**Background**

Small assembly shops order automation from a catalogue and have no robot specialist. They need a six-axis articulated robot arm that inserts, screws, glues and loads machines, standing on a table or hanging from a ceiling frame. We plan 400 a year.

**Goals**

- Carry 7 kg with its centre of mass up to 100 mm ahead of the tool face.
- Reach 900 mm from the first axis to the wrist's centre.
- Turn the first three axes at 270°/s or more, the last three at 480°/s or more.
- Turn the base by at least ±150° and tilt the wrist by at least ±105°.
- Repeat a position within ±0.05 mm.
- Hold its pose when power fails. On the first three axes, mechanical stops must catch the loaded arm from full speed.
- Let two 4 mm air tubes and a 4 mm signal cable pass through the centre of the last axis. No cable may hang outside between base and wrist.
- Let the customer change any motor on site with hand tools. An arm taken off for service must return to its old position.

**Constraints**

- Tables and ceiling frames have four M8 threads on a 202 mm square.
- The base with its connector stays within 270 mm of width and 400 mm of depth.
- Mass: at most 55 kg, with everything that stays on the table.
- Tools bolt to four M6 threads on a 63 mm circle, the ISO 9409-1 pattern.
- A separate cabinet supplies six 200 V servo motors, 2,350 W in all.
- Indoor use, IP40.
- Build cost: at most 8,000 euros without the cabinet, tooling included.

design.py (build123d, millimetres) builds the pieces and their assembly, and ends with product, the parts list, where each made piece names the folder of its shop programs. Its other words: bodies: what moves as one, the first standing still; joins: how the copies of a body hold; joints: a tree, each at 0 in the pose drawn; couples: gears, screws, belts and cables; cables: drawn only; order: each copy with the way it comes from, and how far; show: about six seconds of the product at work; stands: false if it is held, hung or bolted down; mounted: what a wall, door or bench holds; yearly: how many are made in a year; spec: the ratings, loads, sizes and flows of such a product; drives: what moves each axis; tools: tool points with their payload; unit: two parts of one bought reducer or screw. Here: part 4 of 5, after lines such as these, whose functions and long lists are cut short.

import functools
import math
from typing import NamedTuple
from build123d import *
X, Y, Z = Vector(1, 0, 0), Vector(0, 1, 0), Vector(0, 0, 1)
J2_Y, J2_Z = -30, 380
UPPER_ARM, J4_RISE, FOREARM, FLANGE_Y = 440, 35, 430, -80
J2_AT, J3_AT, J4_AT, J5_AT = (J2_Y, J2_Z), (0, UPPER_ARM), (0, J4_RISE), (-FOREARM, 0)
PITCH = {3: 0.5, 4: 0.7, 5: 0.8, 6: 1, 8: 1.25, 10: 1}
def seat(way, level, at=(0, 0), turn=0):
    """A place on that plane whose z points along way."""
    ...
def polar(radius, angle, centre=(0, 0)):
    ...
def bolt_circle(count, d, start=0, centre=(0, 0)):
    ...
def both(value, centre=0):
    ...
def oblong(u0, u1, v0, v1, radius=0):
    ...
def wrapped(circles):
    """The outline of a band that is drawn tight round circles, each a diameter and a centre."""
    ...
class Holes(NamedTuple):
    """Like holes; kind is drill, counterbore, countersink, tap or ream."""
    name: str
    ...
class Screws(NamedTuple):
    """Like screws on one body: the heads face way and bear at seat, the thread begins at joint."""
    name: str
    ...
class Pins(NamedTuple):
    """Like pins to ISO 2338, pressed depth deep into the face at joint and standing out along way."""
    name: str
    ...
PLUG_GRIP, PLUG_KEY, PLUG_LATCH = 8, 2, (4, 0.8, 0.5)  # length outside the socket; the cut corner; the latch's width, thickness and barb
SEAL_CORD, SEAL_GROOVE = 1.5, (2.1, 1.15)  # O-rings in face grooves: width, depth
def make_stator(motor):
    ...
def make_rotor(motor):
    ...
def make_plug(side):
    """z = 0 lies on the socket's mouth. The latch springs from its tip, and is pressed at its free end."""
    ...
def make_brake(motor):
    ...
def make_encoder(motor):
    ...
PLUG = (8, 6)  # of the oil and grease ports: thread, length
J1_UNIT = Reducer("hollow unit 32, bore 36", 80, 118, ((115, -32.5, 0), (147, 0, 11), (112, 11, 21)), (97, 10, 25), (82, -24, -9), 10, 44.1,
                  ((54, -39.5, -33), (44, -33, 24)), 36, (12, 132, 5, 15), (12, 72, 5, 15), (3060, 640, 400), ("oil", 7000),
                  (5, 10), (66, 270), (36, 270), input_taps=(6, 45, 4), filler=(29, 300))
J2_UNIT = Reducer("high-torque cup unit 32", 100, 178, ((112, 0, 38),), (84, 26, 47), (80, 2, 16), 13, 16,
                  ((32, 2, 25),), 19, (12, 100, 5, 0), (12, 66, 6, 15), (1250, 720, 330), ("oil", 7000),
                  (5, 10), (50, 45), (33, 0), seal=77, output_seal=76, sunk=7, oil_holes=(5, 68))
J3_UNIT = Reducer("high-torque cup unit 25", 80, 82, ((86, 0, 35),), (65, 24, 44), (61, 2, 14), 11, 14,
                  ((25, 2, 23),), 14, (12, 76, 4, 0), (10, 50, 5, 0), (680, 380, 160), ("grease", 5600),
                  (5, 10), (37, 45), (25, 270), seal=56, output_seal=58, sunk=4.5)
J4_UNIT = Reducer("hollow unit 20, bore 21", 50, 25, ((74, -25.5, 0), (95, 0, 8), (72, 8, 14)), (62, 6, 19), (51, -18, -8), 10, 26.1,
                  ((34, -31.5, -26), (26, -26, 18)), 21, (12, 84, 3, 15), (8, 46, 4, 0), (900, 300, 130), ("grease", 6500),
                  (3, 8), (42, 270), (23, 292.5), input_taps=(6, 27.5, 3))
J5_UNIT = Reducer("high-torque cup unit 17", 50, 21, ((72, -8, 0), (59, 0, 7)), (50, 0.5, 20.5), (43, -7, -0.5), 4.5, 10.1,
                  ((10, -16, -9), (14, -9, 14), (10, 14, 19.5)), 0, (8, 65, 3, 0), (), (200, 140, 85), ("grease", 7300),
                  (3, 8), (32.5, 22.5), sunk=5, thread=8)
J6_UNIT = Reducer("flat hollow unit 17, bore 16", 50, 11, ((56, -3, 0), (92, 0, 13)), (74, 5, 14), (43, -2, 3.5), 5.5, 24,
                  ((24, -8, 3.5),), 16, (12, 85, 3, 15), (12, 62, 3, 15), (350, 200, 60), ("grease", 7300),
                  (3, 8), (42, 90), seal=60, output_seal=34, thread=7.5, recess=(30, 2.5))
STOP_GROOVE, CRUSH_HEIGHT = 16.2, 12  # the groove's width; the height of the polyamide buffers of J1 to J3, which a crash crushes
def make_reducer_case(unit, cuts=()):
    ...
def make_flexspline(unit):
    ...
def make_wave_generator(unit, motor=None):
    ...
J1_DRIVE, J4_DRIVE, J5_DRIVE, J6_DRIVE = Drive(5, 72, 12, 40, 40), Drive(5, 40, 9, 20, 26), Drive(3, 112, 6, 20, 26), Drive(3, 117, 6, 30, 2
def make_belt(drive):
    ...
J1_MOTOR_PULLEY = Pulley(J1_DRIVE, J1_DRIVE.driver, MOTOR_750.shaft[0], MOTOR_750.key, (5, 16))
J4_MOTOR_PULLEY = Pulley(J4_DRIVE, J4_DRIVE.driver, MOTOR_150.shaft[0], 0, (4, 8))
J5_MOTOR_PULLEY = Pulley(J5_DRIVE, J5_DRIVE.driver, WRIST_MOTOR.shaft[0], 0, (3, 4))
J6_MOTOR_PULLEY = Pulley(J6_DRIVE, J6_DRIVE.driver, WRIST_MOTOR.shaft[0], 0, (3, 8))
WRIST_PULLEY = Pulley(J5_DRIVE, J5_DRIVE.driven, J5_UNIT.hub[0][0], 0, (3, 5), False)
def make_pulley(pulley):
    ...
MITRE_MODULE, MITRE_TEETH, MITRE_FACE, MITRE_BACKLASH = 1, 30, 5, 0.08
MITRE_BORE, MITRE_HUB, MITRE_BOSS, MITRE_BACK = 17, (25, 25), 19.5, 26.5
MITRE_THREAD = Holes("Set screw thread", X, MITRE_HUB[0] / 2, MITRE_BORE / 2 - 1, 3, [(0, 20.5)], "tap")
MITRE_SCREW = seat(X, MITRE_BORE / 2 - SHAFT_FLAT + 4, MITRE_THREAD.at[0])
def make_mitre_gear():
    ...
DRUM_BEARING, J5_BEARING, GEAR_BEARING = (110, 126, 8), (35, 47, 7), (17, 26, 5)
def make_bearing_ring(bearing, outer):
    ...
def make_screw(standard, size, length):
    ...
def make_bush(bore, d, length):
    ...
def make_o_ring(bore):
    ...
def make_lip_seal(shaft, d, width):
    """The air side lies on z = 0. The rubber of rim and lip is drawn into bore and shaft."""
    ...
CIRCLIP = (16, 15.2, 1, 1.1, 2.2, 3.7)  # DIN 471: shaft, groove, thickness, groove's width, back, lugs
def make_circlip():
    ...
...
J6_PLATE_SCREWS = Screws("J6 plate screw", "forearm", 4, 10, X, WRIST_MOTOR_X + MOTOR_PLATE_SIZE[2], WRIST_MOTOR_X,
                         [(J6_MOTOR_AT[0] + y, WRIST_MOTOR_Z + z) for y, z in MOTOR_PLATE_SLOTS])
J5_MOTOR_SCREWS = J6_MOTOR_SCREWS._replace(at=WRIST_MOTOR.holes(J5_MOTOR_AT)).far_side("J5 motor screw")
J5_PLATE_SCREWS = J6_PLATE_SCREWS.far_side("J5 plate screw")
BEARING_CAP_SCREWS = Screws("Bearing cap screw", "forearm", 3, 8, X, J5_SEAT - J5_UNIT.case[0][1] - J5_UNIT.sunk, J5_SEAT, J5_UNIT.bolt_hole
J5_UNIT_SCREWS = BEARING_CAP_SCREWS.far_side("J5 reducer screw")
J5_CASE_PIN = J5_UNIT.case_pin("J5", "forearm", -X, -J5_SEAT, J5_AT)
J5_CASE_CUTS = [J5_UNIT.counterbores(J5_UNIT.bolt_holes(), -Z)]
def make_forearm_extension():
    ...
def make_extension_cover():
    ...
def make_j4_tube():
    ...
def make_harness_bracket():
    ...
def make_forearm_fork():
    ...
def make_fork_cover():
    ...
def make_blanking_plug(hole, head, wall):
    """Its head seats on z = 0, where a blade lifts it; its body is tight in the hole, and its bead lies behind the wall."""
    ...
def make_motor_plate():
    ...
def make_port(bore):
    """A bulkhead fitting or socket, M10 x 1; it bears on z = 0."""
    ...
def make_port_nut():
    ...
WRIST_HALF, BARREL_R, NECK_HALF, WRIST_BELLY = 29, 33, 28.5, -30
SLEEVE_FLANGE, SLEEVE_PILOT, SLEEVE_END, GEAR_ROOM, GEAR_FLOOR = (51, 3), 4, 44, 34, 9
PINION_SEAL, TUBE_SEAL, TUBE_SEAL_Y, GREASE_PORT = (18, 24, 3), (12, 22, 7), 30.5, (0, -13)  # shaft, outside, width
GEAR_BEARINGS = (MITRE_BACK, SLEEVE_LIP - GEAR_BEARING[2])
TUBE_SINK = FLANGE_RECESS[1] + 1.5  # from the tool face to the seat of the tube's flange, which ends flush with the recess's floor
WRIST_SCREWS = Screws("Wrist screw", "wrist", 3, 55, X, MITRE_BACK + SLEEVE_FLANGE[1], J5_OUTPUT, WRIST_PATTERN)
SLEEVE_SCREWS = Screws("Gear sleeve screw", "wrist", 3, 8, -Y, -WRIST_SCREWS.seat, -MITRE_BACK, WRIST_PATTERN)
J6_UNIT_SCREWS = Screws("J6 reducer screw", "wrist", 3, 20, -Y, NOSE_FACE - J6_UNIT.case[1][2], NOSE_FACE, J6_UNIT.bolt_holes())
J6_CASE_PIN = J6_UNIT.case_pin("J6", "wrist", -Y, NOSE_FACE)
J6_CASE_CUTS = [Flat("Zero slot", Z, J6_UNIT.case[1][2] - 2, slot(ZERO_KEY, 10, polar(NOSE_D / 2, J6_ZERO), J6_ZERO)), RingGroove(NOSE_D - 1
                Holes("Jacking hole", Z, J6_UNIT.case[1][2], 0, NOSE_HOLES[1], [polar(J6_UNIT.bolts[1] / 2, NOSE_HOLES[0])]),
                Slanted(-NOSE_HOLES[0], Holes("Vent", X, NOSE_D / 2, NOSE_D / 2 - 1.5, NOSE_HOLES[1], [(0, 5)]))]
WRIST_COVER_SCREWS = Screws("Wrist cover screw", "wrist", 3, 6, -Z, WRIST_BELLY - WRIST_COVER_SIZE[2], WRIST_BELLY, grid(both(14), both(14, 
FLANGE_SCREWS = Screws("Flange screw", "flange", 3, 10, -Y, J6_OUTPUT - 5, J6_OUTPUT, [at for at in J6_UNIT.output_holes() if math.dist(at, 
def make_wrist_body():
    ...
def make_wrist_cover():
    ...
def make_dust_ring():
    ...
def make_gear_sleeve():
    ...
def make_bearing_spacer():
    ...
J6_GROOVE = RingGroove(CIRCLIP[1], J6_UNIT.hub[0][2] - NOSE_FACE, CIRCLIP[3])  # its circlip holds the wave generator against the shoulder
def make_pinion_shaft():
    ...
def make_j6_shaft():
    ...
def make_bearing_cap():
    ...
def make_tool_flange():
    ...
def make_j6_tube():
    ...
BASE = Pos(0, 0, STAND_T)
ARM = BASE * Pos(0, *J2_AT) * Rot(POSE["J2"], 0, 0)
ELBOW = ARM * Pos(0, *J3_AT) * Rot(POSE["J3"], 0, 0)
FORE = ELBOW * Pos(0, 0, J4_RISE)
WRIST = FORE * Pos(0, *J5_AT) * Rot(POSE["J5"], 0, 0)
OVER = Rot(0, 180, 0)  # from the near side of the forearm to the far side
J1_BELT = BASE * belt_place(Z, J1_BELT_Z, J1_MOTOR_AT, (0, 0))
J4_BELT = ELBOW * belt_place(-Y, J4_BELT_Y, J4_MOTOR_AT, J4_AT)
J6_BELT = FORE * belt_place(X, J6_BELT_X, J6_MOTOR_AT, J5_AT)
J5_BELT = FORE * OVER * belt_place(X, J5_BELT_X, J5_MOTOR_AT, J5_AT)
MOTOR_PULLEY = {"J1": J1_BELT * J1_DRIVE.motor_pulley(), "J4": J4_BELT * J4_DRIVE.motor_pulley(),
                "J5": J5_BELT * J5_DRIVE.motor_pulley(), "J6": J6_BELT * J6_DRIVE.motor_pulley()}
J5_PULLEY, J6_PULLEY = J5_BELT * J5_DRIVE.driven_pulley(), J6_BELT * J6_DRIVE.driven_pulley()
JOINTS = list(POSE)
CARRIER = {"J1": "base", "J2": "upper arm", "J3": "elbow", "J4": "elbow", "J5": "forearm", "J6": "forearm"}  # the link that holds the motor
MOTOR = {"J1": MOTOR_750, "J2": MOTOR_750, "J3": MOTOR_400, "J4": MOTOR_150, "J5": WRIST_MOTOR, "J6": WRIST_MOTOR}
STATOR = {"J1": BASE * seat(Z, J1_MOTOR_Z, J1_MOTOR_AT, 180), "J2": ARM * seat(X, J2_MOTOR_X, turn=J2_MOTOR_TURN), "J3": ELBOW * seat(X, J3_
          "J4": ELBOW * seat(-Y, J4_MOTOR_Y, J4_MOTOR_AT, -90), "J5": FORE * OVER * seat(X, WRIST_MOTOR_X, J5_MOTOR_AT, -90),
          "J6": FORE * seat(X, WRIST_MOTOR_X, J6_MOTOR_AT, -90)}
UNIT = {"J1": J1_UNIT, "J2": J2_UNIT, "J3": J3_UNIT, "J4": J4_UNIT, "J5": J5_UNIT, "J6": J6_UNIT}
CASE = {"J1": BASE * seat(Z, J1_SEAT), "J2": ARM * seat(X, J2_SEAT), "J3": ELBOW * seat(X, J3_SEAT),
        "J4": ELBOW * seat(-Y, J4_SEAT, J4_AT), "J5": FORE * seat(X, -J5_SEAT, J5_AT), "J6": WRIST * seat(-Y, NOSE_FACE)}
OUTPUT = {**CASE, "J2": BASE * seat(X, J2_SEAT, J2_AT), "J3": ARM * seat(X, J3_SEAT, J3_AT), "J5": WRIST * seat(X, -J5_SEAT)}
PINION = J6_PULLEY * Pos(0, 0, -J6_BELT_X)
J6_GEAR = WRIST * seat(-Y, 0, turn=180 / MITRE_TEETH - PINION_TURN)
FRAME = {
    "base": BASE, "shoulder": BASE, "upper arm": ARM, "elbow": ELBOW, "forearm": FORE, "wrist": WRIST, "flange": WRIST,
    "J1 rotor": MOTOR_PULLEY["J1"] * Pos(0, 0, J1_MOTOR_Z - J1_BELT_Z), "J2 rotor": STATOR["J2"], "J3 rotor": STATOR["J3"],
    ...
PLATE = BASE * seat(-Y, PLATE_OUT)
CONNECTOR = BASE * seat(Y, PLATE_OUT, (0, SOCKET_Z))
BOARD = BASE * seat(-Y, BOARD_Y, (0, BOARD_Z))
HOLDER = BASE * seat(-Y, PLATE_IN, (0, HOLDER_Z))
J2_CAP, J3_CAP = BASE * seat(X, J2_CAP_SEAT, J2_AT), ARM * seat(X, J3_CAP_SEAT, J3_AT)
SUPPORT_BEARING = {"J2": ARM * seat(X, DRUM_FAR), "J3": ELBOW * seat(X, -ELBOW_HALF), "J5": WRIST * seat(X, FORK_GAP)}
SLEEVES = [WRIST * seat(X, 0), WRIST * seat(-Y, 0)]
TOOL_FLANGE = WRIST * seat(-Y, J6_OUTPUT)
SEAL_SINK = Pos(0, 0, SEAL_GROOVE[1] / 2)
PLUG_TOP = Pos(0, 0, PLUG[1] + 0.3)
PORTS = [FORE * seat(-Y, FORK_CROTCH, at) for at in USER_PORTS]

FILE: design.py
J1_SHIMS = [BASE * seat(-Y, J1_LUG_FACE + J1_SHIM[2], at) for at in J1_BRACKET_SCREWS.at[::2]]
STOP_BLOCKS = [BASE * seat(Z, J1_SEAT, turn=90), BASE * seat(-Z, J1_DOG_SEAT, turn=90)]
OIL_PIPES = [BASE * seat(-X, J1_PORT_X, at) for at in (J1_DRAIN, J1_LEVEL)]
BREATHERS = [BASE * seat(Z, J1_OUTPUT - 0.3, polar(*J1_UNIT.filler)), BASE * seat(Z, J2_BREATHER_Z - 0.3, J2_BREATHER_AT)]
J1_HARNESS_PLACE = BASE * seat(-Z, J1_HARNESS_Z, (0, J1_HARNESS_Y), 180)
J4_HARNESS_PLACE = FORE * seat(-Y, J4_HARNESS_SCREWS.joint, (0, J4_HARNESS.offset()), 180)
EARTH = {"base": BASE * seat(Y, WINDOW_FLOOR, BASE_EARTH_SCREW.at[0], 180), "shoulder": BASE * seat(Z, J1_BOSS, SHOULDER_EARTH_SCREW.at[0], -35)}


def clamp_place(screws):
    (y0, z), (y1, _) = screws.at
    return FRAME[screws.body] * seat(screws.way, screws.joint, ((y0 + y1) / 2, z))


def dog_place(frame, stop):
    return frame * seat(X, stop.face - stop.sink, turn=stop.angle)


def buffer_places(frame, stop, centre, sink=0):
    low, high = stop.ends()
    return [frame * seat(-X, stop.floor() + sink, centre, -low), frame * seat(X, stop.floor() - CRUSH_HEIGHT, centre, high)]


def output_ring(joint):
    return OUTPUT[joint] * Pos(0, 0, UNIT[joint].output[2]) * SEAL_SINK.inverse() * make_o_ring(UNIT[joint].output_seal)


def plug_place(joint, side):
    return STATOR[joint] * MOTOR[joint].socket(side)


# ---------------------------------------------------------------- Harness
# The cabinet stays outside; its two cables end at the connector on the base.
#   Motor rail   200 V three-phase, fused in the cabinet, with one drive stage there for each motor. Peak: J1 and J2 15 A, J3 8.4 A, J4 to J6 3.3 A.
#                Each power line has U, V, W, earth and the brake's pair, in 600 V ETFE; the contacts take 16 A.
#                J1 to J3: four wires of 0.75 mm2, 1.7 thick, and two of 0.2 mm2. J4 to J6: six wires of 0.2 mm2, 1.05 thick.
#   Brake rail   24 V 2.5 A from the cabinet, one relay output for each brake; the brakes close when it is off.
#   Encoder rail 5 V 0.6 A from the cabinet to the encoder board, which feeds the six encoder cables (5 V, ground, RS-485 pair, backup pair).
#   Backup rail  3.6 V 0.4 mA from two lithium cells, each through its own resistor and diode, so that one can be changed while the other holds the counts.
#   Tool lines   eight wires of 24 V 1 A from the cabinet's inputs and outputs, and two air tubes from the inlets on the connector plate, to the ports in the fork.
#   Earth        base and shoulder have a wire and a screw of their own; the other links are earthed through their motors, the plate through the connector's housing.
#   Stop         the stop buttons are on the cabinet and the pendant: two channels drop the motor rail's contactors and the brake rail.
# The harness is tied on both sides of J1 to J4: to a bracket in the base and in the forearm, to a bar in each support, and to the brakes of J2 and J3.
# Between a bar and the next brake it hangs in a loop that is long enough for the joint's whole range.
# No line has a jacket: each is a set of loose, fine-stranded single wires and twisted pairs in a greased braided sleeve, drawn as one cable. Through the acetal tubes
# of J1 and J4 the wires slide on each other and wind into a long helix; a bow between the tube and the bracket gives them the length for it.
# The wrist's lines pass the tube of J4 with bare crimp contacts, which are then latched into the housings of their plugs and of the tool socket.
THICK, THIN, AIR = 5, 4, 4  # the power lines of J1 to J3, the other lines, the air tubes
BEND, LANE_PITCH = 3.1, 5  # bend radius in diameters; from one cable to the next in a layer
LANES = {"J2": (-6, -4), "J5": (-3, -2), "J6": (3, 2), "J4": (4, 5), "J3": (8, 6)}  # of the power and the encoder cable; the tool lines lie between
EARTH_LANE, THICK_LANES = -5, (LANES["J2"][0], LANES["J3"][0])
ON_BRAKE = {"J2": (92, 8, (*range(-3, 7), 8)), "J3": (130, 10, range(-3, 6))}  # the angle of lane 0 and from lane to lane; the lanes that pass on
BRAKE_TIE, BAND_DEPTH = 27.5, 4.5  # the tie's place along the brake; the middle of the band behind its bar
J2_LOOP, J3_LOOP = (-100, -31, -30, 17), (-88.5, 42, -10)  # the corners of each loop, from the joint
ON_BAR = Pos(0, 0, CLAMP_BAR[2]) * Rot(-90, 0, 0)
J1_LANES = sorted([*(n for pair in LANES.values() for n in pair), EARTH_LANE, -1, 0, 1])
J1_BUNDLE = dict(zip(J1_LANES, sorted(bolt_circle(10, J1_HARNESS.bundle - THICK, 270) + bolt_circle(4, 6.6), key=lambda at: round(at[1], 3))))  # a round bundle
J1_BOW, J4_BOW = (14, 80, 116), (-170, -189, -208, -13)  # the heights of its corners; its three corners along the forearm, and how far it hangs


def corner(body, x, y, z):
    return body, (FRAME[body] * Pos(x, y, z)).position


def cable(d, finish, corners):
    """A cable along straight runs, rounded at each corner."""
    points = [point for _, point in corners]
    runs = [b - a for a, b in zip(points, points[1:])]
    turns = [math.radians(a.get_angle(b)) for a, b in zip(runs, runs[1:])]
    through = [(corners[0][0], points[0], runs[0])]
    for (body, point), before, after, turn in zip(corners[1:], runs, runs[1:], turns):
        a, b, reach = before.normalized(), after.normalized(), BEND * d * math.tan(turn / 2)
        if turn > 0.1:
            through.append((body, point - a * reach, a))
        if turn > 0.7 or turn <= 0.1:
            through.append((body, point + (b - a) * reach / (2 + 2 * math.cos(turn / 2)), a + b))
        if turn > 0.1:
            through.append((body, point + b * reach, b))
    through.append((corners[-1][0], points[-1], runs[-1]))
    return {"d": d, "finish": finish, "through": [[body, list(point), list(way.normalized())] for body, point, way in through]}


def lane(n, layers):
    """Where cable n lies in a bundle of so many layers: across, and in depth."""
    return n * LANE_PITCH / layers, (n % layers - (layers - 1) / 2) * 0.87 * LANE_PITCH


def band(n, middle):
    """Its place in the flat band of two layers, where a thick cable takes up both."""
    width, depth = lane(n - middle, 2)
    return width, 0 if n in THICK_LANES else depth


def thickness(n):
    return THICK if n in THICK_LANES else THIN


def on_brake(joint, n):
    start, step, _ = ON_BRAKE[joint]
    return polar((MOTOR[joint].brake[0] + thickness(n)) / 2, start - step * n)


def brake_bundle(joint, turn):
    """The outline of a brake with the passing lines and the motor's own two on it, in the motor's coordinates."""
    motor = MOTOR[joint]
    passing = [(thickness(n), tuple(Vector(on_brake(joint, n)).rotate(Axis.Z, -turn))[:2]) for n in ON_BRAKE[joint][2]]
    own = [(d, tuple(motor.socket(side).position)[:2]) for side, d in ((-1, THICK), (1, THIN))]
    return wrapped([(motor.brake[0], (0, 0)), *passing, *own])


def brake_tie_place(joint):
    return STATOR[joint] * Pos(0, 0, -MOTOR[joint].stack - BRAKE_TIE)


def bar_bundle():
    return oblong(*both(CLAMP_BAND[0] / 2), 0, CLAMP_BAND[1] + CLAMP_BAR[2], 1.5)


def from_connector(x, z):
    return [corner("base", x, PLATE_OUT - PLATE_T - 3, z)]


def into_plug(joint, side, lead):
    return [(CARRIER[joint], (plug_place(joint, side) * Pos(0, 0, PLUG_GRIP + along)).position) for along in (lead, 0)]


def in_j2_loop(n, high):
    deep, inward = lane(n - 1, 3)
    return corner("shoulder", J2_LOOP[0] + 0.9 * deep, J2_Y + J2_LOOP[1] + inward, J2_Z + high - math.copysign(inward / 2, high))


def up_to_j1(n, x, z):
    """Past the J1 motor, in a loop that lets the connector plate come off, through the tie over the floor, and in a bow into the cable tube."""
    (u, v), (low, *high) = J1_BUNDLE[n], J1_BOW
    first, second = (level - 0.4 * v for level in high)
    return [corner("base", x, 34, z), corner("base", 1.5 * x, J1_BUNDLE_Y + 8, 0.8 * z), corner("base", u, J1_BUNDLE_Y + v, low),
            corner("base", u, J1_BUNDLE_Y + v, first), corner("base", u, v, second), corner("base", u, v, J1_BOSS - J1_TUBE[3] - 6)]


def up_to_j2(n, x, z):
    """Up the cable tube, under the deck, up the far cheek and into the loop of J2."""
    (u, v), (y2, v2) = J1_BUNDLE[n], band(n, 1)
    deck, cheek = sum(TUNNEL[1:]) / 2 + 0.5, SIDE_COVER_X + BAND_DEPTH
    return [*up_to_j1(n, x, z), corner("shoulder", u, v, deck + 2 + u / 2), corner("shoulder", cheek + 7 + v2, y2, deck + v2), corner("shoulder", cheek + v2, y2 - 8, 303),
            corner("shoulder", cheek + v2, y2 - 8, 318 + BEND * thickness(n)), in_j2_loop(n, J2_LOOP[2])]


def up_to_j3(n):
    """Along the J2 brake into the neck, up the far side of the arm and into the loop of J3."""
    (y3, v3), (y2, v2), at = lane(n - 2, 3), band(n, 2), on_brake("J2", n)
    channel, (deep, y, high) = BAND_DEPTH - PANEL_X, J3_LOOP
    return [in_j2_loop(n, J2_LOOP[3]), corner("upper arm", J2_LOOP[0] + 0.9 * lane(n - 1, 3)[0], *at), corner("upper arm", BEND * thickness(n) - 50.5, *at),
            corner("upper arm", -38 + v2, y2 + 16, 100), corner("upper arm", -42 + v2, y2 + 22, 185),
            corner("upper arm", channel + v2, y2 + 16, 270), corner("upper arm", channel + v2, y2 + 12, 322), corner("upper arm", channel + v2, y2 + 12, 352),
            corner("upper arm", deep + v3, y + 0.8 * y3, UPPER_ARM + high)]


def along_j3(n, end):
    return [corner("elbow", x, *on_brake("J3", n)) for x in (J3_LOOP[0] - 2 + lane(n - 2, 3)[1], end)]


def down_the_forearm(n):
    """The seven lines make a round bundle."""
    across_tube, v = polar((J4_HARNESS.bundle - THIN) / 2 - 0.2, {-3: 240, -2: 300, -1: 180, 1: 0, 2: 60, 3: 120}[n]) if n else (0, 0)
    *bow, hang = J4_BOW
    return [*along_j3(n, -38.5), corner("elbow", -36 + across_tube / 2, -46 + across_tube, J4_RISE + 1.2 * v), corner("elbow", across_tube, -70 + across_tube / 2, J4_RISE + v),
            *(corner("forearm", across_tube, y + 0.3 * lean * v, v + sag) for y, sag, lean in zip(bow, (0, hang, 0), (-1, 0, 1))), corner("forearm", across_tube, FORE_SPLIT - 3, v)]


def motor_cable(joint, side):
    """Power (-1) comes from the connector, the encoder's cable (1) from the board."""
    x, row = BOARD_PLUGS[PLUG_JOINTS.index(joint)]
    if side < 0:
        x, z = math.copysign(41, x), SOCKET_Z + 0.85 * row
        way = from_connector(x, z)
    else:
        z = BOARD_Z + row
        way = [corner("base", x, BOARD_Y - BOARD_SIZE[2], z)]
    if joint == "J1":
        way += [corner("base", x, 100, z), corner("base", x - 9, 44, z), corner("base", x - 9, 44, 30), *into_plug(joint, side, 17)] if side > 0 else [
            corner("base", x, 35, z), corner("base", -22, 4, 26), *into_plug(joint, side, 21)]
    else:
        n = LANES[joint][side > 0]
        way += up_to_j2(n, x, z)
        if joint == "J2":
            way += into_plug(joint, side, 58 - 3 * side)
        elif joint == "J3":
            way += [*up_to_j3(n), *into_plug(joint, side, 39 - 3 * side)]
        elif joint == "J4":
            way += [*up_to_j3(n), *along_j3(n, -46), corner("elbow", -33, -4 + 3 * side, 43), corner("elbow", 20, 25 * side - 9, 42.5), *into_plug(joint, side, 15)]
        else:
            way += [*up_to_j3(n), *down_the_forearm(n), *into_plug(joint, side, 9)]
    return cable(THICK if side < 0 and MOTOR[joint].key else THIN, "orange rubber" if side < 0 else "green rubber", way)


def tool_line(n, finish):
    """The signal cable (0) comes from the connector, each air tube from its inlet, round the board."""
    x, port = math.copysign(47, n), USER_PORTS[n + 1][0]
    if n:
        (inlet, high), z = AIR_INLETS[n > 0], 58
        way = [corner("base", *point) for point in ((inlet, PLATE_OUT - PORT_THREAD - 2, high), (inlet, 125.5, high), (inlet, 125.5, 76), (x, 122, z))]
    else:
        way, z = from_connector(x, SOCKET_Z - 4), SOCKET_Z - 4
    return cable(AIR if n else THIN, finish, [*way, *up_to_j2(n, x, z), *up_to_j3(n), *down_the_forearm(n), corner("forearm", port, FORE_SPLIT - 30, 0),
                                              corner("forearm", port, FORK_CROTCH + PORT_THREAD + 2 + 2 * (n == 0), 0)])


def earth_wire(body):
    if body == "base":
        way = [*from_connector(22, SOCKET_Z), corner("base", 22, 127, SOCKET_Z)]
    else:
        way = [*from_connector(-34.5, SOCKET_Z), *up_to_j1(EARTH_LANE, -34.5, SOCKET_Z), corner("shoulder", *J1_BUNDLE[EARTH_LANE], 266)]
    return cable(2.5, "yellow plastic", way + [(body, (EARTH[body] * BARREL * Pos(0, 0, along)).position) for along in (EARTH_BARREL[2] + 12, 2)])


def cell_leads(x, row):
    end, side, y = math.copysign(HOLDER_SIZE[0] / 2, x), math.copysign(36, x), PLATE_IN - 7
    return cable(1.5, "red plastic", [corner("base", *point) for point in (
        (end, y, HOLDER_Z), (side, y, HOLDER_Z), (side, 132, 118), (x, 132, 112), (x, 132, BOARD_Z + row), (x, BOARD_Y - BOARD_SIZE[2], BOARD_Z + row))])


def cabinet_cable(d, x, out):
    gland = PLATE_OUT + SOCKET_DEPTH + HOOD_DEPTH + GLAND[1]
    return cable(d, "black rubber", [corner("base", x, *point) for point in ((gland, SOCKET_Z), (gland + out, SOCKET_Z), (gland + out + 16, d / 2 - STAND_T))])


HEADER_Z = BOARD_Z + BOARD_HEADER[1]
CABLES = [
    cabinet_cable(16, -GLAND[2], 72), cabinet_cable(12, GLAND[2], 44), *(earth_wire(body) for body in EARTH),
    *(motor_cable(joint, side) for joint in JOINTS for side in (-1, 1)),
    tool_line(-1, "blue plastic"), tool_line(0, "grey rubber"), tool_line(1, "blue plastic"),
    *(cell_leads(*at) for at in BOARD_CELLS),
    cable(1.5, "grey plastic", [*from_connector(0, SOCKET_Z), corner("base", 0, 127, SOCKET_Z), corner("base", 0, 127, HEADER_Z),
                                corner("base", 0, BOARD_Y - BOARD_SIZE[2], HEADER_Z)])]  # the board's flat cable, 16 wires


if __name__ == "__main__":
    extension_cover, fork_cover = make_extension_cover(), make_fork_cover()
    assembly = Compound(children=[
        BASE * make_stand_plate(),  # Stand plate-1
        BASE * make_base(),  # Base-1
        *[BASE * seat(Z, FOOT_SEAT, at) * make_bush(*FOOT_WASHER) for at in FOOT_BOLTS.at],  # Foot washer
        BASE * Pos(0, 0, FLOOR_SCREWS.seat) * make_floor_cover(),  # Floor cover-1
        *[copy for copy in fitted(FOOT_BOLTS)],  # Foot bolt
        *[copy for copy in fitted(FOOT_PINS)],  # Foot pin
        *[copy for copy in fitted(FLOOR_SCREWS)],  # Floor screw
        BASE * seat(-Y, PLATE_IN) * make_gasket(),  # Gasket-1
        *[BASE * seat(Y, PLATE_OUT, at) * make_port(4) for at in AIR_INLETS],  # Air inlet
        *[BASE * seat(-Y, PLATE_IN, at) * make_port_nut() for at in AIR_INLETS],  # Air inlet nut
        *[place * make_earth_lug() for place in EARTH.values()],  # Earth lug
        *[copy for copy in fitted(BASE_EARTH_SCREW)],  # Base earth screw
        *[copy for copy in fitted(SHOULDER_EARTH_SCREW)],  # Shoulder earth screw
        PLATE * make_connector_plate(),  # Connector plate-1
        CONNECTOR * make_connector_socket(),  # Connector socket-1
        CONNECTOR * make_connector_latch(),  # Connector latch-1
        CONNECTOR * make_connector_hood(),  # Connector hood-1
        *[PLATE * Pos(at) * make_bush(3, *STANDOFF) for at in BOARD_SCREWS.at],  # Standoff
        BOARD * make_encoder_board(),  # Encoder board-1
        HOLDER * make_cell_holder(),  # Cell holder-1
        *[HOLDER * seat(X, -CELL[1] / 2, (y, HOLDER_FLOOR + CELL[0] / 2)) * make_cell() for y in both(CELL_PITCH / 2)],  # Backup cell
        *[copy for copy in fitted(PLATE_SCREWS)],  # Connector plate screw
        *[copy for copy in fitted(SOCKET_SCREWS)],  # Connector screw
        *[copy for copy in fitted(BOARD_SCREWS)],  # Board screw
        *[copy for copy in fitted(HOLDER_SCREWS)],  # Cell holder screw

        STATOR["J1"] * make_stator(MOTOR["J1"]),  # J1 motor stator-1
        STATOR["J1"] * make_brake(MOTOR["J1"]),  # J1 motor brake-1
        STATOR["J1"] * make_encoder(MOTOR["J1"]),  # J1 motor encoder-1
        FRAME["J1 rotor"] * make_rotor(MOTOR["J1"]),  # J1 motor rotor-1
        CASE["J1"] * make_reducer_case(J1_UNIT, j1_oil_ports()),  # J1 circular spline-1
        OUTPUT["J1"] * make_flexspline(J1_UNIT),  # J1 flexspline-1
        FRAME["J1 input"] * make_wave_generator(J1_UNIT),  # J1 wave generator-1
        MOTOR_PULLEY["J1"] * make_pulley(J1_MOTOR_PULLEY),  # J1 motor pulley-1
        MOTOR_PULLEY["J1"] * J1_MOTOR_PULLEY.set_screw() * make_screw("ISO4026", *J1_MOTOR_PULLEY.screw),  # J1 motor pulley screw-1
        FRAME["J1 input"] * make_j1_pulley(),  # J1 pulley-1
        J1_BELT * make_belt(J1_DRIVE),  # J1 belt-1
        BASE * seat(Z, J1_MOTOR_Z, J1_MOTOR_AT) * make_j1_bracket(),  # J1 motor bracket-1
        *[place * make_j1_shim() for place in J1_SHIMS],  # J1 belt shim
        *[place * make_stop_block() for place in STOP_BLOCKS],  # J1 stop block
        *[BASE * seat(Z, J1_SEAT, turn=turn) * make_j1_buffer() for turn in J1_BUFFER_TURNS],  # J1 stop buffer
        *[place * make_oil_pipe() for place in OIL_PIPES],  # J1 oil pipe
        *[place * Pos(0, 0, OIL_PIPE[1] - 0.3) * make_screw("ISO4026", *OIL_PLUG) for place in OIL_PIPES],  # J1 oil plug
        *[place * make_breather() for place in BREATHERS],  # Breather
        J1_HARNESS_PLACE * make_j1_harness_bracket(),  # J1 harness bracket-1
        J1_HARNESS_PLACE * J1_HARNESS.tie_place() * make_cable_tie(J1_HARNESS.tied()),  # J1 bracket tie-1
        *[plug_place(joint, -1) * make_plug(-1) for joint in JOINTS],  # Power plug
        *[plug_place(joint, 1) * make_plug(1) for joint in JOINTS],  # Encoder plug
        *[copy for copy in fitted(J1_UNIT_SCREWS)],  # J1 reducer screw

        *[copy for copy in fitted(J1_PULLEY_SCREWS)],  # J1 pulley screw
        *[copy for copy in fitted(J1_MOTOR_SCREWS)],  # J1 motor screw
        *[copy for copy in fitted(J1_BRACKET_SCREWS)],  # J1 bracket screw
        *[copy for copy in fitted(J1_STOP_SCREWS)],  # J1 stop screw
        *[copy for copy in fitted(J1_BUFFER_SCREWS)],  # J1 buffer screw
        *[copy for copy in fitted(SHOULDER_STOP_SCREWS)],  # Shoulder stop screw
        *[copy for copy in fitted(J1_JACK_SCREWS)],  # J1 jack screw
        *[copy for copy in fitted(J1_HARNESS_SCREWS)],  # J1 harness screw
        *[copy for copy in fitted(J1_CASE_PIN)],  # J1 case pin
        *[copy for copy in fitted(J1_OUTPUT_PIN)],  # J1 output pin
        *[copy for copy in fitted(J1_OUTPUT_SCREWS)],  # J1 output screw

        BASE * make_shoulder(),  # Shoulder-1
        BASE * make_shoulder_support(),  # Shoulder support-1
        BASE * make_shoulder_cover(),  # Shoulder cover-1
        BASE * make_deck_cover(),  # Deck cover-1
        BASE * make_labyrinth_ring(),  # Labyrinth ring-1
        BASE * Pos(0, 0, J1_BOSS) * make_j1_tube(),  # J1 cable tube-1
        BASE * seat(X, -CHEEK, J2_AT) * make_drum_ring(),  # Drum ring-1
        *[copy for copy in fitted(J1_TUBE_SCREWS)],  # J1 tube screw
        *[copy for copy in fitted(DRUM_RING_SCREWS)],  # Drum ring screw
        *[clamp_place(screws) * make_cable_clamp() for screws in (SHOULDER_CLAMP_SCREWS, ARM_CLAMP_SCREWS)],  # Cable clamp
        *[clamp_place(screws) * ON_BAR * make_cable_tie(bar_bundle()) for screws in (SHOULDER_CLAMP_SCREWS, ARM_CLAMP_SCREWS)],  # Clamp tie
        *[copy for copy in fitted(DECK_SCREWS)],  # Deck cover screw
        *[copy for copy in fitted(SUPPORT_SCREWS)],  # Shoulder support screw
        *[copy for copy in fitted(SUPPORT_PINS)],  # Shoulder support pin
        *[copy for copy in fitted(SIDE_COVER_SCREWS)],  # Shoulder cover screw
        *[copy for copy in fitted(SHOULDER_CLAMP_SCREWS)],  # Shoulder clamp screw
        STATOR["J2"] * make_stator(MOTOR["J2"]),  # J2 motor stator-1
        STATOR["J2"] * make_brake(MOTOR["J2"]),  # J2 motor brake-1
        STATOR["J2"] * make_encoder(MOTOR["J2"]),  # J2 motor encoder-1
        FRAME["J2 rotor"] * make_rotor(MOTOR["J2"]),  # J2 motor rotor-1
        CASE["J2"] * make_reducer_case(J2_UNIT, J2_CASE_CUTS),  # J2 circular spline-1
        OUTPUT["J2"] * make_flexspline(J2_UNIT),  # J2 flexspline-1
        STATOR["J2"] * Pos(0, 0, J2_SEAT - J2_MOTOR_X) * make_wave_generator(J2_UNIT, MOTOR["J2"]),  # J2 wave generator-1
        SUPPORT_BEARING["J2"] * make_bearing_ring(DRUM_BEARING, True),  # J2 bearing outer ring-1
        SUPPORT_BEARING["J2"] * make_bearing_ring(DRUM_BEARING, False),  # J2 bearing inner ring-1
        STATOR["J2"] * SEAL_SINK.inverse() * make_o_ring(MOTOR["J2"].pilot + 2),  # J2 motor O-ring-1
        CASE["J2"] * SEAL_SINK * make_o_ring(J2_UNIT.seal),  # J2 reducer O-ring-1
        output_ring("J2"),  # J2 output O-ring-1
        dog_place(ARM, J2_STOP) * make_j2_dog(),  # J2 dog-1
        *[place * make_j2_buffer() for place in buffer_places(BASE, J2_STOP, J2_AT)],  # J2 stop buffer
        brake_tie_place("J2") * make_cable_tie(brake_bundle("J2", J2_MOTOR_TURN)),  # J2 brake tie-1
        J2_CAP * make_j2_cap(),  # J2 cap-1
        J2_CAP * Pos(J2_PLUG) * PLUG_TOP * make_slotted_plug(),  # J2 filler plug-1
        *[copy for copy in fitted(J2_MOTOR_SCREWS)],  # J2 motor screw
        *[copy for copy in fitted(J2_UNIT_SCREWS)],  # J2 reducer screw
        *[copy for copy in fitted(J2_END_SCREW)],  # J2 shaft screw
        *[copy for copy in fitted(J2_DOG_SCREWS)],  # J2 dog screw
        *[copy for copy in fitted(J2_CASE_PIN)],  # J2 case pin
        *[copy for copy in fitted(J2_OUTPUT_PIN)],  # J2 output pin
        J2_CAP * SEAL_SINK.inverse() * make_o_ring(J2_CAP_SEAL),  # J2 cap O-ring-1
        *[copy for copy in fitted(J2_OUTPUT_SCREWS)],  # J2 output screw
        *[copy for copy in fitted(J2_CAP_SCREWS)],  # J2 cap screw

        ARM * make_upper_arm(),  # Upper arm-1
        ARM * make_elbow_support(),  # Elbow support-1
        ARM * make_arm_panel(),  # Arm panel-1
        ARM * make_arm_cover(),  # Arm cover-1
        *[copy for copy in fitted(ARM_SUPPORT_SCREWS)],  # Elbow support screw
        *[copy for copy in fitted(ARM_SUPPORT_PINS)],  # Elbow support pin
        *[copy for copy in fitted(PANEL_SCREWS)],  # Arm panel screw
        *[copy for copy in fitted(ARM_COVER_SCREWS)],  # Arm cover screw
        *[copy for copy in fitted(ARM_CLAMP_SCREWS)],  # Arm clamp screw
        STATOR["J3"] * make_stator(MOTOR["J3"]),  # J3 motor stator-1
        STATOR["J3"] * make_brake(MOTOR["J3"]),  # J3 motor brake-1
        STATOR["J3"] * make_encoder(MOTOR["J3"]),  # J3 motor encoder-1
        FRAME["J3 rotor"] * make_rotor(MOTOR["J3"]),  # J3 motor rotor-1
        CASE["J3"] * make_reducer_case(J3_UNIT, J3_CASE_CUTS),  # J3 circular spline-1
        OUTPUT["J3"] * make_flexspline(J3_UNIT),  # J3 flexspline-1
        STATOR["J3"] * Pos(0, 0, J3_SEAT - J3_MOTOR_X) * make_wave_generator(J3_UNIT, MOTOR["J3"]),  # J3 wave generator-1
        SUPPORT_BEARING["J3"] * make_bearing_ring(DRUM_BEARING, True),  # J3 bearing outer ring-1
        SUPPORT_BEARING["J3"] * make_bearing_ring(DRUM_BEARING, False),  # J3 bearing inner ring-1
        STATOR["J3"] * SEAL_SINK.inverse() * make_o_ring(MOTOR["J3"].pilot + 2),  # J3 motor O-ring-1
        CASE["J3"] * SEAL_SINK * make_o_ring(J3_UNIT.seal),  # J3 reducer O-ring-1
        output_ring("J3"),  # J3 output O-ring-1
        dog_place(ELBOW, J3_STOP) * make_j3_dog(),  # J3 dog-1
        *[place * make_j3_buffer() for place in buffer_places(ARM, J3_STOP, J3_AT, J3_BUFFER_SINK)],  # J3 stop buffer
        brake_tie_place("J3") * make_cable_tie(brake_bundle("J3", J3_MOTOR_TURN)),  # J3 brake tie-1
        J3_CAP * make_j3_cap(),  # J3 cap-1
        J3_CAP * Pos(J3_PLUG) * PLUG_TOP * make_screw("ISO4026", *PLUG),  # J3 filler plug-1
        *[copy for copy in fitted(J3_MOTOR_SCREWS)],  # J3 motor screw
        *[copy for copy in fitted(J3_UNIT_SCREWS)],  # J3 reducer screw
        *[copy for copy in fitted(J3_END_SCREW)],  # J3 shaft screw
        *[copy for copy in fitted(J3_DOG_SCREWS)],  # J3 dog screw
        *[copy for copy in fitted(J3_CASE_PIN)],  # J3 case pin
        *[copy for copy in fitted(J3_OUTPUT_PIN)],  # J3 output pin
        J3_CAP * SEAL_SINK.inverse() * make_o_ring(J3_CAP_SEAL),  # J3 cap O-ring-1
        *[copy for copy in fitted(J3_OUTPUT_SCREWS)],  # J3 output screw
        *[copy for copy in fitted(J3_CAP_SCREWS)],  # J3 cap screw

        ELBOW * make_elbow_housing(),  # Elbow housing-1
        ELBOW * make_elbow_cover(),  # Elbow cover-1
        STATOR["J4"] * make_stator(MOTOR["J4"]),  # J4 motor stator-1
        STATOR["J4"] * make_brake(MOTOR["J4"]),  # J4 motor brake-1
        STATOR["J4"] * make_encoder(MOTOR["J4"]),  # J4 motor encoder-1
        FRAME["J4 rotor"] * make_rotor(MOTOR["J4"]),  # J4 motor rotor-1
        CASE["J4"] * make_reducer_case(J4_UNIT),  # J4 circular spline-1
        OUTPUT["J4"] * make_flexspline(J4_UNIT),  # J4 flexspline-1
        FRAME["J4 input"] * make_wave_generator(J4_UNIT),  # J4 wave generator-1
        MOTOR_PULLEY["J4"] * make_pulley(J4_MOTOR_PULLEY),  # J4 motor pulley-1
        MOTOR_PULLEY["J4"] * J4_MOTOR_PULLEY.set_screw() * make_screw("ISO4026", *J4_MOTOR_PULLEY.screw),  # J4 motor pulley screw-1
        FRAME["J4 input"] * make_j4_pulley(),  # J4 pulley-1
        J4_BELT * make_belt(J4_DRIVE),  # J4 belt-1
        ELBOW * seat(-Y, J4_MOTOR_Y, J4_MOTOR_AT) * make_j4_bracket(),  # J4 motor bracket-1
        *[copy for copy in fitted(ELBOW_COVER_SCREWS)],  # Elbow cover screw
        *[copy for copy in fitted(J4_UNIT_SCREWS)],  # J4 reducer screw
        *[copy for copy in fitted(J4_PULLEY_SCREWS)],  # J4 pulley screw
        *[copy for copy in fitted(J4_MOTOR_SCREWS)],  # J4 motor screw
        *[copy for copy in fitted(J4_BRACKET_SCREWS)],  # J4 bracket screw
        *[copy for copy in fitted(J4_OUTPUT_SCREWS)],  # J4 output screw
        *[copy for copy in fitted(J4_CASE_PIN)],  # J4 case pin
        *[copy for copy in fitted(J4_OUTPUT_PIN)],  # J4 output pin

        FORE * make_forearm_extension(),  # Forearm extension-1
        FORE * make_forearm_fork(),  # Forearm fork-1
        FORE * seat(-Y, J4_OUTPUT_SCREWS.seat) * make_j4_tube(),  # J4 cable tube-1
        *[side * extension_cover for side in (FORE, FORE * OVER)],  # Extension cover
        *[side * fork_cover for side in (FORE, FORE * OVER)],  # Fork cover
        *[side * seat(X, SHAFT_PLUG_X, J5_AT) * make_blanking_plug(*SHAFT_PLUG) for side in (FORE, FORE * OVER)],  # Blanking plug
        *[side * seat(X, GAUGE_PLUG_X, GAUGE_HOLE) * make_blanking_plug(*GAUGE_PLUG) for side in (FORE, FORE * OVER)],  # Gauge plug
        *[side * seat(X, WRIST_MOTOR_X, at) * make_motor_plate() for side, at in ((FORE, J6_MOTOR_AT), (FORE * OVER, J5_MOTOR_AT))],  # Motor plate
        J4_HARNESS_PLACE * make_harness_bracket(),  # Harness bracket-1
        J4_HARNESS_PLACE * J4_HARNESS.tie_place() * make_cable_tie(J4_HARNESS.tied()),  # J4 bracket tie-1
        *[place * make_port(4) for place in PORTS[::2]],  # Air fitting
        PORTS[1] * make_port(7),  # Tool socket-1
        *[copy for copy in fitted(J4_HARNESS_SCREWS)],  # J4 harness screw
        *[copy for copy in fitted(J4_TUBE_SCREWS)],  # J4 tube screw
        *[copy for copy in fitted(NEAR_FORK_SCREWS)],  # Near fork screw
        *[copy for copy in fitted(FAR_FORK_SCREWS)],  # Far fork screw
        *[copy for copy in fitted(FORK_PINS)],  # Fork pin
        *[copy for copy in fitted(EXTENSION_COVER_SCREWS)],  # Near extension cover screw
        *[copy for copy in fitted(FAR_EXTENSION_COVER_SCREWS)],  # Far extension cover screw
        *[copy for copy in fitted(FORK_COVER_SCREWS)],  # Near fork cover screw
        *[copy for copy in fitted(FAR_FORK_COVER_SCREWS)],  # Far fork cover screw
        STATOR["J5"] * make_stator(MOTOR["J5"]),  # J5 motor stator-1
        STATOR["J5"] * make_brake(MOTOR["J5"]),  # J5 motor brake-1
        STATOR["J5"] * make_encoder(MOTOR["J5"]),  # J5 motor encoder-1
        FRAME["J5 rotor"] * make_rotor(MOTOR["J5"]),  # J5 motor rotor-1
        CASE["J5"] * make_reducer_case(J5_UNIT, J5_CASE_CUTS),  # J5 circular spline-1
        OUTPUT["J5"] * make_flexspline(J5_UNIT),  # J5 flexspline-1
        FRAME["J5 input"] * make_wave_generator(J5_UNIT),  # J5 wave generator-1
        MOTOR_PULLEY["J5"] * make_pulley(J5_MOTOR_PULLEY),  # J5 motor pulley-1
        MOTOR_PULLEY["J5"] * J5_MOTOR_PULLEY.set_screw() * make_screw("ISO4026", *J5_MOTOR_PULLEY.screw),  # J5 motor pulley screw-1
        J5_PULLEY * make_pulley(WRIST_PULLEY),  # J5 pulley-1
        J5_PULLEY * WRIST_PULLEY.set_screw() * make_screw("ISO4026", *WRIST_PULLEY.screw),  # J5 pulley screw-1
        J5_BELT * make_belt(J5_DRIVE),  # J5 belt-1
        *[copy for copy in fitted(J5_MOTOR_SCREWS)],  # J5 motor screw
        *[copy for copy in fitted(J5_PLATE_SCREWS)],  # J5 plate screw
        *[copy for copy in fitted(J5_UNIT_SCREWS)],  # J5 reducer screw
        *[copy for copy in fitted(J5_CASE_PIN)],  # J5 case pin
        STATOR["J6"] * make_stator(MOTOR["J6"]),  # J6 motor stator-1
        STATOR["J6"] * make_brake(MOTOR["J6"]),  # J6 motor brake-1
        STATOR["J6"] * make_encoder(MOTOR["J6"]),  # J6 motor encoder-1
        FRAME["J6 rotor"] * make_rotor(MOTOR["J6"]),  # J6 motor rotor-1
        CASE["J6"] * make_reducer_case(J6_UNIT, J6_CASE_CUTS),  # J6 circular spline-1
        OUTPUT["J6"] * make_flexspline(J6_UNIT),  # J6 flexspline-1
        FRAME["J6 input"] * make_wave_generator(J6_UNIT),  # J6 wave generator-1
        MOTOR_PULLEY["J6"] * make_pulley(J6_MOTOR_PULLEY),  # J6 motor pulley-1
        MOTOR_PULLEY["J6"] * J6_MOTOR_PULLEY.set_screw() * make_screw("ISO4026", *J6_MOTOR_PULLEY.screw),  # J6 motor pulley screw-1
        J6_PULLEY * make_pulley(WRIST_PULLEY),  # J6 pulley-1
        J6_PULLEY * WRIST_PULLEY.set_screw() * make_screw("ISO4026", *WRIST_PULLEY.screw),  # J6 pulley screw-1
        J6_BELT * make_belt(J6_DRIVE),  # J6 belt-1
        *[copy for copy in fitted(J6_MOTOR_SCREWS)],  # J6 motor screw
        *[copy for copy in fitted(J6_PLATE_SCREWS)],  # J6 plate screw
        *[copy for copy in fitted(J6_UNIT_SCREWS)],  # J6 reducer screw
        *[copy for copy in fitted(J6_CASE_PIN)],  # J6 case pin
        SUPPORT_BEARING["J5"] * make_bearing_ring(J5_BEARING, True),  # J5 bearing outer ring-1
        SUPPORT_BEARING["J5"] * make_bearing_ring(J5_BEARING, False),  # J5 bearing inner ring-1
        FORE * seat(X, 0, J5_AT) * make_bearing_cap(),  # Bearing cap-1

        WRIST * make_wrist_body(),  # Wrist body-1
        WRIST * Pos(0, 0, WRIST_COVER_SCREWS.seat) * make_wrist_cover(),  # Wrist cover-1
        *[WRIST * seat(way, 0) * make_dust_ring() for way in (X, -X)],  # Dust ring
        *[place * make_gear_sleeve() for place in SLEEVES],  # Gear sleeve
        *[place * make_bearing_spacer() for place in SLEEVES],  # Bearing spacer
        *[place * Pos(0, 0, z) * make_bearing_ring(GEAR_BEARING, True) for place in SLEEVES for z in GEAR_BEARINGS],  # Gear bearing outer ring
        *[place * Pos(0, 0, z) * make_bearing_ring(GEAR_BEARING, False) for place in SLEEVES for z in GEAR_BEARINGS],  # Gear bearing inner ring
        PINION * make_pinion_shaft(),  # Pinion shaft-1
        J6_GEAR * make_j6_shaft(),  # J6 input shaft-1
        *[place * make_mitre_gear() for place in (PINION, J6_GEAR)],  # Mitre gear
        *[place * MITRE_SCREW * make_screw("ISO4026", 3, 4) for place in (PINION, J6_GEAR)],  # Mitre gear screw
        CASE["J6"] * SEAL_SINK * make_o_ring(J6_UNIT.seal),  # J6 reducer O-ring-1
        output_ring("J6"),  # J6 output O-ring-1
        J6_GEAR * Pos(0, 0, J6_GROOVE.start) * make_circlip(),  # J6 circlip-1
        WRIST * seat(-X, SLEEVE_END) * make_lip_seal(*PINION_SEAL),  # Pinion seal-1
        WRIST * seat(-Y, TUBE_SEAL_Y) * make_lip_seal(*TUBE_SEAL),  # Tube seal-1
        WRIST * seat(-Z, WRIST_BELLY + 0.3, GREASE_PORT) * make_screw("ISO4026", *PLUG),  # Wrist filler plug-1
        TOOL_FLANGE * make_tool_flange(),  # Tool flange-1
        WRIST * seat(-Y, FLANGE_Y + TUBE_SINK) * make_j6_tube(),  # J6 tube-1
        *[copy for copy in fitted(BEARING_CAP_SCREWS)],  # Bearing cap screw
        *[copy for copy in fitted(WRIST_SCREWS)],  # Wrist screw
        *[copy for copy in fitted(SLEEVE_SCREWS)],  # Gear sleeve screw
        *[copy for copy in fitted(WRIST_COVER_SCREWS)],  # Wrist cover screw
        *[copy for copy in fitted(FLANGE_SCREWS)],  # Flange screw
    ])

# ---------------------------------------------------------------- Product
CHAIN = ["base", "shoulder", "upper arm", "elbow", "forearm", "wrist", "flange"]
MOTOR_PARTS, UNIT_PARTS = ("stator", "rotor", "brake", "encoder"), ("circular spline", "flexspline", "wave generator")
FASTENERS = [group for group in list(globals().values()) if isinstance(group, (Screws, Pins))]
CAST, WHITE, BLUE = "aluminium A356", "#efebe8 paint", "#1559a0 paint"  # the foundry treats the castings to T6 before they are milled
CONNECTOR_SET = "heavy-duty connector set, socket with latches and hood, 24 power contacts 16 A 500 V, 36 signal contacts, 2 earth terminals"
AIR_UNION = "push-in bulkhead union M10x1, 4 mm tube, 10 bar"

def made(name, material, finish):
    return {name: {"folder": name.lower().replace(" ", "_"), "material": material, "finish": finish}}


def bought(name, what, material, finish, grams, **more):
    return {name: {"bought": what, "material": material, "finish": finish, "grams": grams, **more}}


def fastener(group):
    if isinstance(group, Pins):
        return {"bought": f"ISO2338 {group.d}x{group.length}"}
    screw = {"bought": f"{group.standard} M{group.size}x{group.length}", "finish": "blackened steel" if group in DARK_SCREWS + DRIVE_SCREWS else "stainless steel"}
    return {**screw, "material": "alloy steel, class 12.9"} if group in DRIVE_SCREWS else screw


def motor_pieces(joint):
    motor = MOTOR[joint]
    looks = (("aluminium and electrical steel", "black paint"), ("steel", "ground steel"), ("steel", "dark grey paint"), ("PBT", "red plastic"))
    pieces = {}
    for part, look, grams in zip(MOTOR_PARTS, looks, motor.grams):
        more = {"threads": motor.end_thread().threads()} if part == "rotor" and motor.key else {}
        pieces |= bought(f"{joint} motor {part}", motor.bought(), *look, grams, **more)
    return pieces


def unit_pieces(joint):
    unit = UNIT[joint]
    ports, filler = (j1_oil_ports()[0].threads(), unit.filler_thread().threads()) if unit.filler else ([], [])
    threads = (ports, unit.output_threads().threads() + filler, unit.input_threads().threads() if unit.input_taps else [])
    finishes = ("bright steel", "blackened steel", "ground steel")
    pieces = {}
    for part, finish, grams, tapped in zip(UNIT_PARTS, finishes, unit.grams, threads):
        pieces |= bought(f"{joint} {part}", unit.bought(), "alloy steel", finish, grams, threads=tapped)
    return pieces


def pulley_pieces(name, pulley, grams):
    return {**bought(name, pulley.bought(), "aluminium", "aluminium", grams, threads=pulley.thread().threads()),
            name + " screw": {"bought": "ISO4026 M{}x{}".format(*pulley.screw)}}


def bearing_pieces(name, bearing, rating, grams):
    what = "thin section bearing {} x {} x {}, radial, sealed, {} kN".format(*bearing, rating)
    return {**bought(f"{name} bearing outer ring", what, "bearing steel", "ground steel", 0.6 * grams),
            **bought(f"{name} bearing inner ring", what, "bearing steel", "ground steel", 0.4 * grams)}


def o_ring(bore):
    return {"bought": f"ORING {bore}x{SEAL_CORD}", "material": "rubber NBR"}


def lip_seal(name, seal, rubber, grams):
    return bought(name, "rotary shaft seal {} x {} x {}, type A, {}".format(*seal, rubber.lower()), f"rubber {rubber}", "black rubber", grams)


def male_thread(d, length):
    return [{"male": True, "d": d, "pitch": PITCH[d], "from": [0, 0, 0], "to": [0, 0, -length]}]


# The screws that carry the torque of J1 to J5 are of class 12.9. They, and all screws and set screws on parts that turn, are set with thread lock.
DRIVE_SCREWS = [J1_UNIT_SCREWS, J1_OUTPUT_SCREWS, SHOULDER_STOP_SCREWS, J2_UNIT_SCREWS, J2_DOG_SCREWS, J2_OUTPUT_SCREWS, J2_MOTOR_SCREWS, J2_END_SCREW,
                J3_UNIT_SCREWS, J3_DOG_SCREWS, J3_OUTPUT_SCREWS, J3_MOTOR_SCREWS, J3_END_SCREW, J4_UNIT_SCREWS, J4_OUTPUT_SCREWS, NEAR_FORK_SCREWS, FAR_FORK_SCREWS,
                J5_UNIT_SCREWS, WRIST_SCREWS]
TIES = {"J1 bracket tie": "J1 harness bracket", "J2 brake tie": "J2 motor brake", "J3 brake tie": "J3 motor brake", "J4 bracket tie": "Harness bracket"}
DARK_SCREWS = [J2_CAP_SCREWS, J3_CAP_SCREWS, PANEL_SCREWS, ARM_COVER_SCREWS]
PIECES = {
    **made("Stand plate", "mild steel S235", "nickel"),
    **{name: piece for casting in ("Base", "Shoulder", "Shoulder support", "Shoulder cover", "Deck cover", "Upper arm", "Elbow support", "Arm panel", "Arm cover",
                                   "Elbow housing", "Elbow cover", "Forearm extension", "Extension cover", "Forearm fork", "Fork cover")
       for name, piece in made(casting, CAST, WHITE).items()},
    **made("Wrist body", CAST, BLUE), **made("Wrist cover", "aluminium 5052-H32", BLUE), **made("Labyrinth ring", "aluminium 6061-T6", BLUE),
    **made("J2 cap", "aluminium 6061-T6", WHITE), **made("J3 cap", "aluminium 6061-T6", WHITE), **made("Connector plate", "steel DC01", WHITE),
    **made("Floor cover", "aluminium 5052-H32", "aluminium"),
    **made("Gasket", "rubber NBR", "black rubber"), **made("Encoder board", "FR4", "green"), **made("Dust ring", "aluminium 6061-T6", "black anodised aluminium"),
    **{name: piece for sheet in ("J1 belt shim", "J4 motor bracket", "Motor plate", "Cable clamp", "Harness bracket", "J1 harness bracket")
       for name, piece in made(sheet, "mild steel S235", "zinc steel").items()},
    **{name: piece for stop in ("J1 stop block", "J2 dog", "J3 dog") for name, piece in made(stop, "steel C45", "zinc steel").items()},
    **{name: piece for part in ("J1 motor bracket", "J1 pulley", "J4 pulley", "Bearing cap", "Bearing spacer")
       for name, piece in made(part, "aluminium 6061-T6", "aluminium").items()},
    **made("J1 cable tube", "acetal (POM)", "white plastic"), **made("J4 cable tube", "acetal (POM)", "white plastic"),
    **made("J1 stop buffer", "PA6", "white plastic"), **made("J2 stop buffer", "PA6", "white plastic"), **made("Drum ring", "aluminium 5052-H32", "black anodised aluminium"),
    **made("Gear sleeve", "steel C45", "steel"), **made("Pinion shaft", "steel C45", "steel"), **made("J6 input shaft", "steel C45", "steel"),
    **made("Tool flange", "steel C45", "blackened steel"), **made("J6 tube", "stainless steel 303", "stainless steel"), **made("J3 stop buffer", "PA6", "white plastic"),
    **{name: piece for joint in JOINTS for name, piece in (motor_pieces(joint) | unit_pieces(joint)).items()},
    **pulley_pieces("J1 motor pulley", J1_MOTOR_PULLEY, 105), **pulley_pieces("J4 motor pulley", J4_MOTOR_PULLEY, 19),
    **pulley_pieces("J5 motor pulley", J5_MOTOR_PULLEY, 5), **pulley_pieces("J6 motor pulley", J6_MOTOR_PULLEY, 12),
    **pulley_pieces("J5 pulley", WRIST_PULLEY, 7), **pulley_pieces("J6 pulley", WRIST_PULLEY, 7),
    **{name: piece for joint, drive, grams in (("J1", J1_DRIVE, 17), ("J4", J4_DRIVE, 7), ("J5", J5_DRIVE, 7), ("J6", J6_DRIVE, 7))
       for name, piece in bought(f"{joint} belt", drive.bought(), "rubber", "black rubber", grams, flexible=True).items()},
    **bearing_pieces("J2", DRUM_BEARING, 8, 130), **bearing_pieces("J3", DRUM_BEARING, 8, 130), **bearing_pieces("J5", J5_BEARING, 3.6, 30),
    "Gear bearing outer ring": {"bought": "BEARING 6803"}, "Gear bearing inner ring": {"bought": "BEARING 6803"},  # with seals, 2RS
    **bought("Mitre gear", f"mitre gear, Zerol bevel, module {MITRE_MODULE}, {MITRE_TEETH} teeth, bore {MITRE_BORE}, case-hardened and ground",
             "case-hardening steel 16MnCr5", "ground steel", 30, threads=MITRE_THREAD.threads()),
    "Mitre gear screw": {"bought": "ISO4026 M3x4"},
    **{f"{joint} motor O-ring": o_ring(MOTOR[joint].pilot + 2) for joint in ("J2", "J3")}, "J2 cap O-ring": o_ring(J2_CAP_SEAL), "J3 cap O-ring": o_ring(J3_CAP_SEAL),
    **{f"{joint} reducer O-ring": o_ring(UNIT[joint].seal) for joint in ("J2", "J3", "J6")},
    **{f"{joint} output O-ring": o_ring(UNIT[joint].output_seal) for joint in ("J2", "J3", "J6")},
    **lip_seal("Pinion seal", PINION_SEAL, "FKM", 1), **lip_seal("Tube seal", TUBE_SEAL, "NBR", 4),
    **bought("J6 circlip", "shaft circlip DIN 471 {0} x {2}, groove {1} x {3}".format(*CIRCLIP), "spring steel", "blackened steel", 0.7, flexible=True),
    # All plugs, breathers and pipes of the oil and grease rooms are set with thread sealant.
    **bought("J2 filler plug", "slotted screw plug M{} x {}".format(*PLUG), "stainless steel", "stainless steel", 2, threads=male_thread(*PLUG)),
    **bought("Breather", "flush breather plug M{} x {}, hexagon socket, sintered bronze filter".format(*PLUG), "brass", "nickel", 2, threads=male_thread(*PLUG)),
    **bought("J1 oil pipe", f"lubrication extension piece M{OIL_PLUG[0]} male and female, {OIL_PIPE[1]} long", "steel", "zinc steel", 30,
             threads=male_thread(*OIL_PLUG) + PIPE_THREAD.threads()),
    "J1 oil plug": {"bought": "ISO4026 M{}x{}".format(*OIL_PLUG), "finish": "blackened steel"},
    **{name: {"bought": "ISO4026 M{}x{}".format(*PLUG), "finish": "blackened steel"} for name in ("J3 filler plug", "Wrist filler plug")},
    **bought("Blanking plug", "rubber blanking plug for a {} mm hole, head {} mm".format(*SHAFT_PLUG), "rubber", "black rubber", 0.5),
    **bought("Gauge plug", "rubber blanking plug for a {} mm hole, head {} mm".format(*GAUGE_PLUG), "rubber", "black rubber", 0.1),
    **bought("Power plug", "servo motor power plug, keyed and latching, 4 contacts 16 A 250 V and 2 brake contacts", "PBT", "black plastic", 5),
    **bought("Encoder plug", "servo encoder plug, keyed and latching, 6 contacts 1 A 30 V", "PBT", "grey plastic", 2),
    **{name: piece for tie in (*TIES, "Clamp tie") for name, piece in bought(tie, f"cable tie {TIE[0]} x 300, nylon, 220 N", "nylon", "black plastic", 1.5, flexible=True).items()},
    **bought("Air fitting", AIR_UNION, "brass", "nickel", 9, threads=male_thread(10, PORT_THREAD)), **bought("Air inlet", AIR_UNION, "brass", "nickel", 9, threads=male_thread(10, PORT_THREAD)),
    **bought("Air inlet nut", "thin lock nut M10x1", "brass", "nickel", 2, threads=Holes("Thread", Z, PORT_NUT[1], 0, 10, [(0, 0)], "tap").threads()),
    **bought("Earth lug", "toothed ring terminal M4, crimped, for 2.5 mm2", "copper", "tin", 1),
    **bought("Tool socket", "circular panel socket M8, 8 poles, 30 V 1.5 A, thread M10x1", "brass", "nickel", 10, threads=male_thread(10, PORT_THREAD)),
    **bought("Connector socket", CONNECTOR_SET, "die-cast aluminium", "black paint", 260, threads=SOCKET_THREADS.threads()),
    **bought("Connector latch", CONNECTOR_SET, "PC and stainless steel", "grey plastic", 45),
    **bought("Connector hood", CONNECTOR_SET, "die-cast aluminium", "black paint", 340),
    **bought("Cell holder", "battery holder 2 x AA with snap clips, separate leads", "PP", "black plastic", 9),
    "Backup cell": {"bought": "CELL AA"},  # a 3.6 V lithium thionyl chloride cell of this size
    "Standoff": {"bought": f"STANDOFF M3x{STANDOFF[1]}"},
    **bought("Foot washer", "heavy washer M8, {1} x {2}".format(*FOOT_WASHER), "stainless steel", "stainless steel", 4),
    **{group.name: fastener(group) for group in FASTENERS}}


def copies(*items):
    """Copy names: of a set of screws or pins, of a single piece, or as given."""
    names = []
    for item in items:
        if isinstance(item, (Screws, Pins)):
            names += [f"{item.name}-{k + 1}" for k in range(len(item.at))]
        else:
            names.append(item if item[-2] == "-" else item + "-1")
    return names


def numbered(name, *numbers):
    return [f"{name}-{k}" for k in numbers]


def motor_case(joint):
    return [*(f"{joint} motor {part}" for part in MOTOR_PARTS if part != "rotor"), *plugs(joint)]


def motor_pulley(joint):
    return [f"{joint} motor rotor", f"{joint} motor pulley", f"{joint} motor pulley screw"]


def plugs(joint):
    return [f"{name} plug-{JOINTS.index(joint) + 1}" for name in ("Power", "Encoder")]


def in_line_drive(joint):
    return [*motor_case(joint), *(f"{joint} {part}" for part in ("circular spline", "motor O-ring", "reducer O-ring", "dog", "brake tie", "bearing outer ring"))]


def driven_cheek(joint):
    return [f"{joint} {part}" for part in ("flexspline", "output O-ring", "stop buffer-1", "stop buffer-2", "bearing inner ring", "cap", "cap O-ring", "filler plug")]
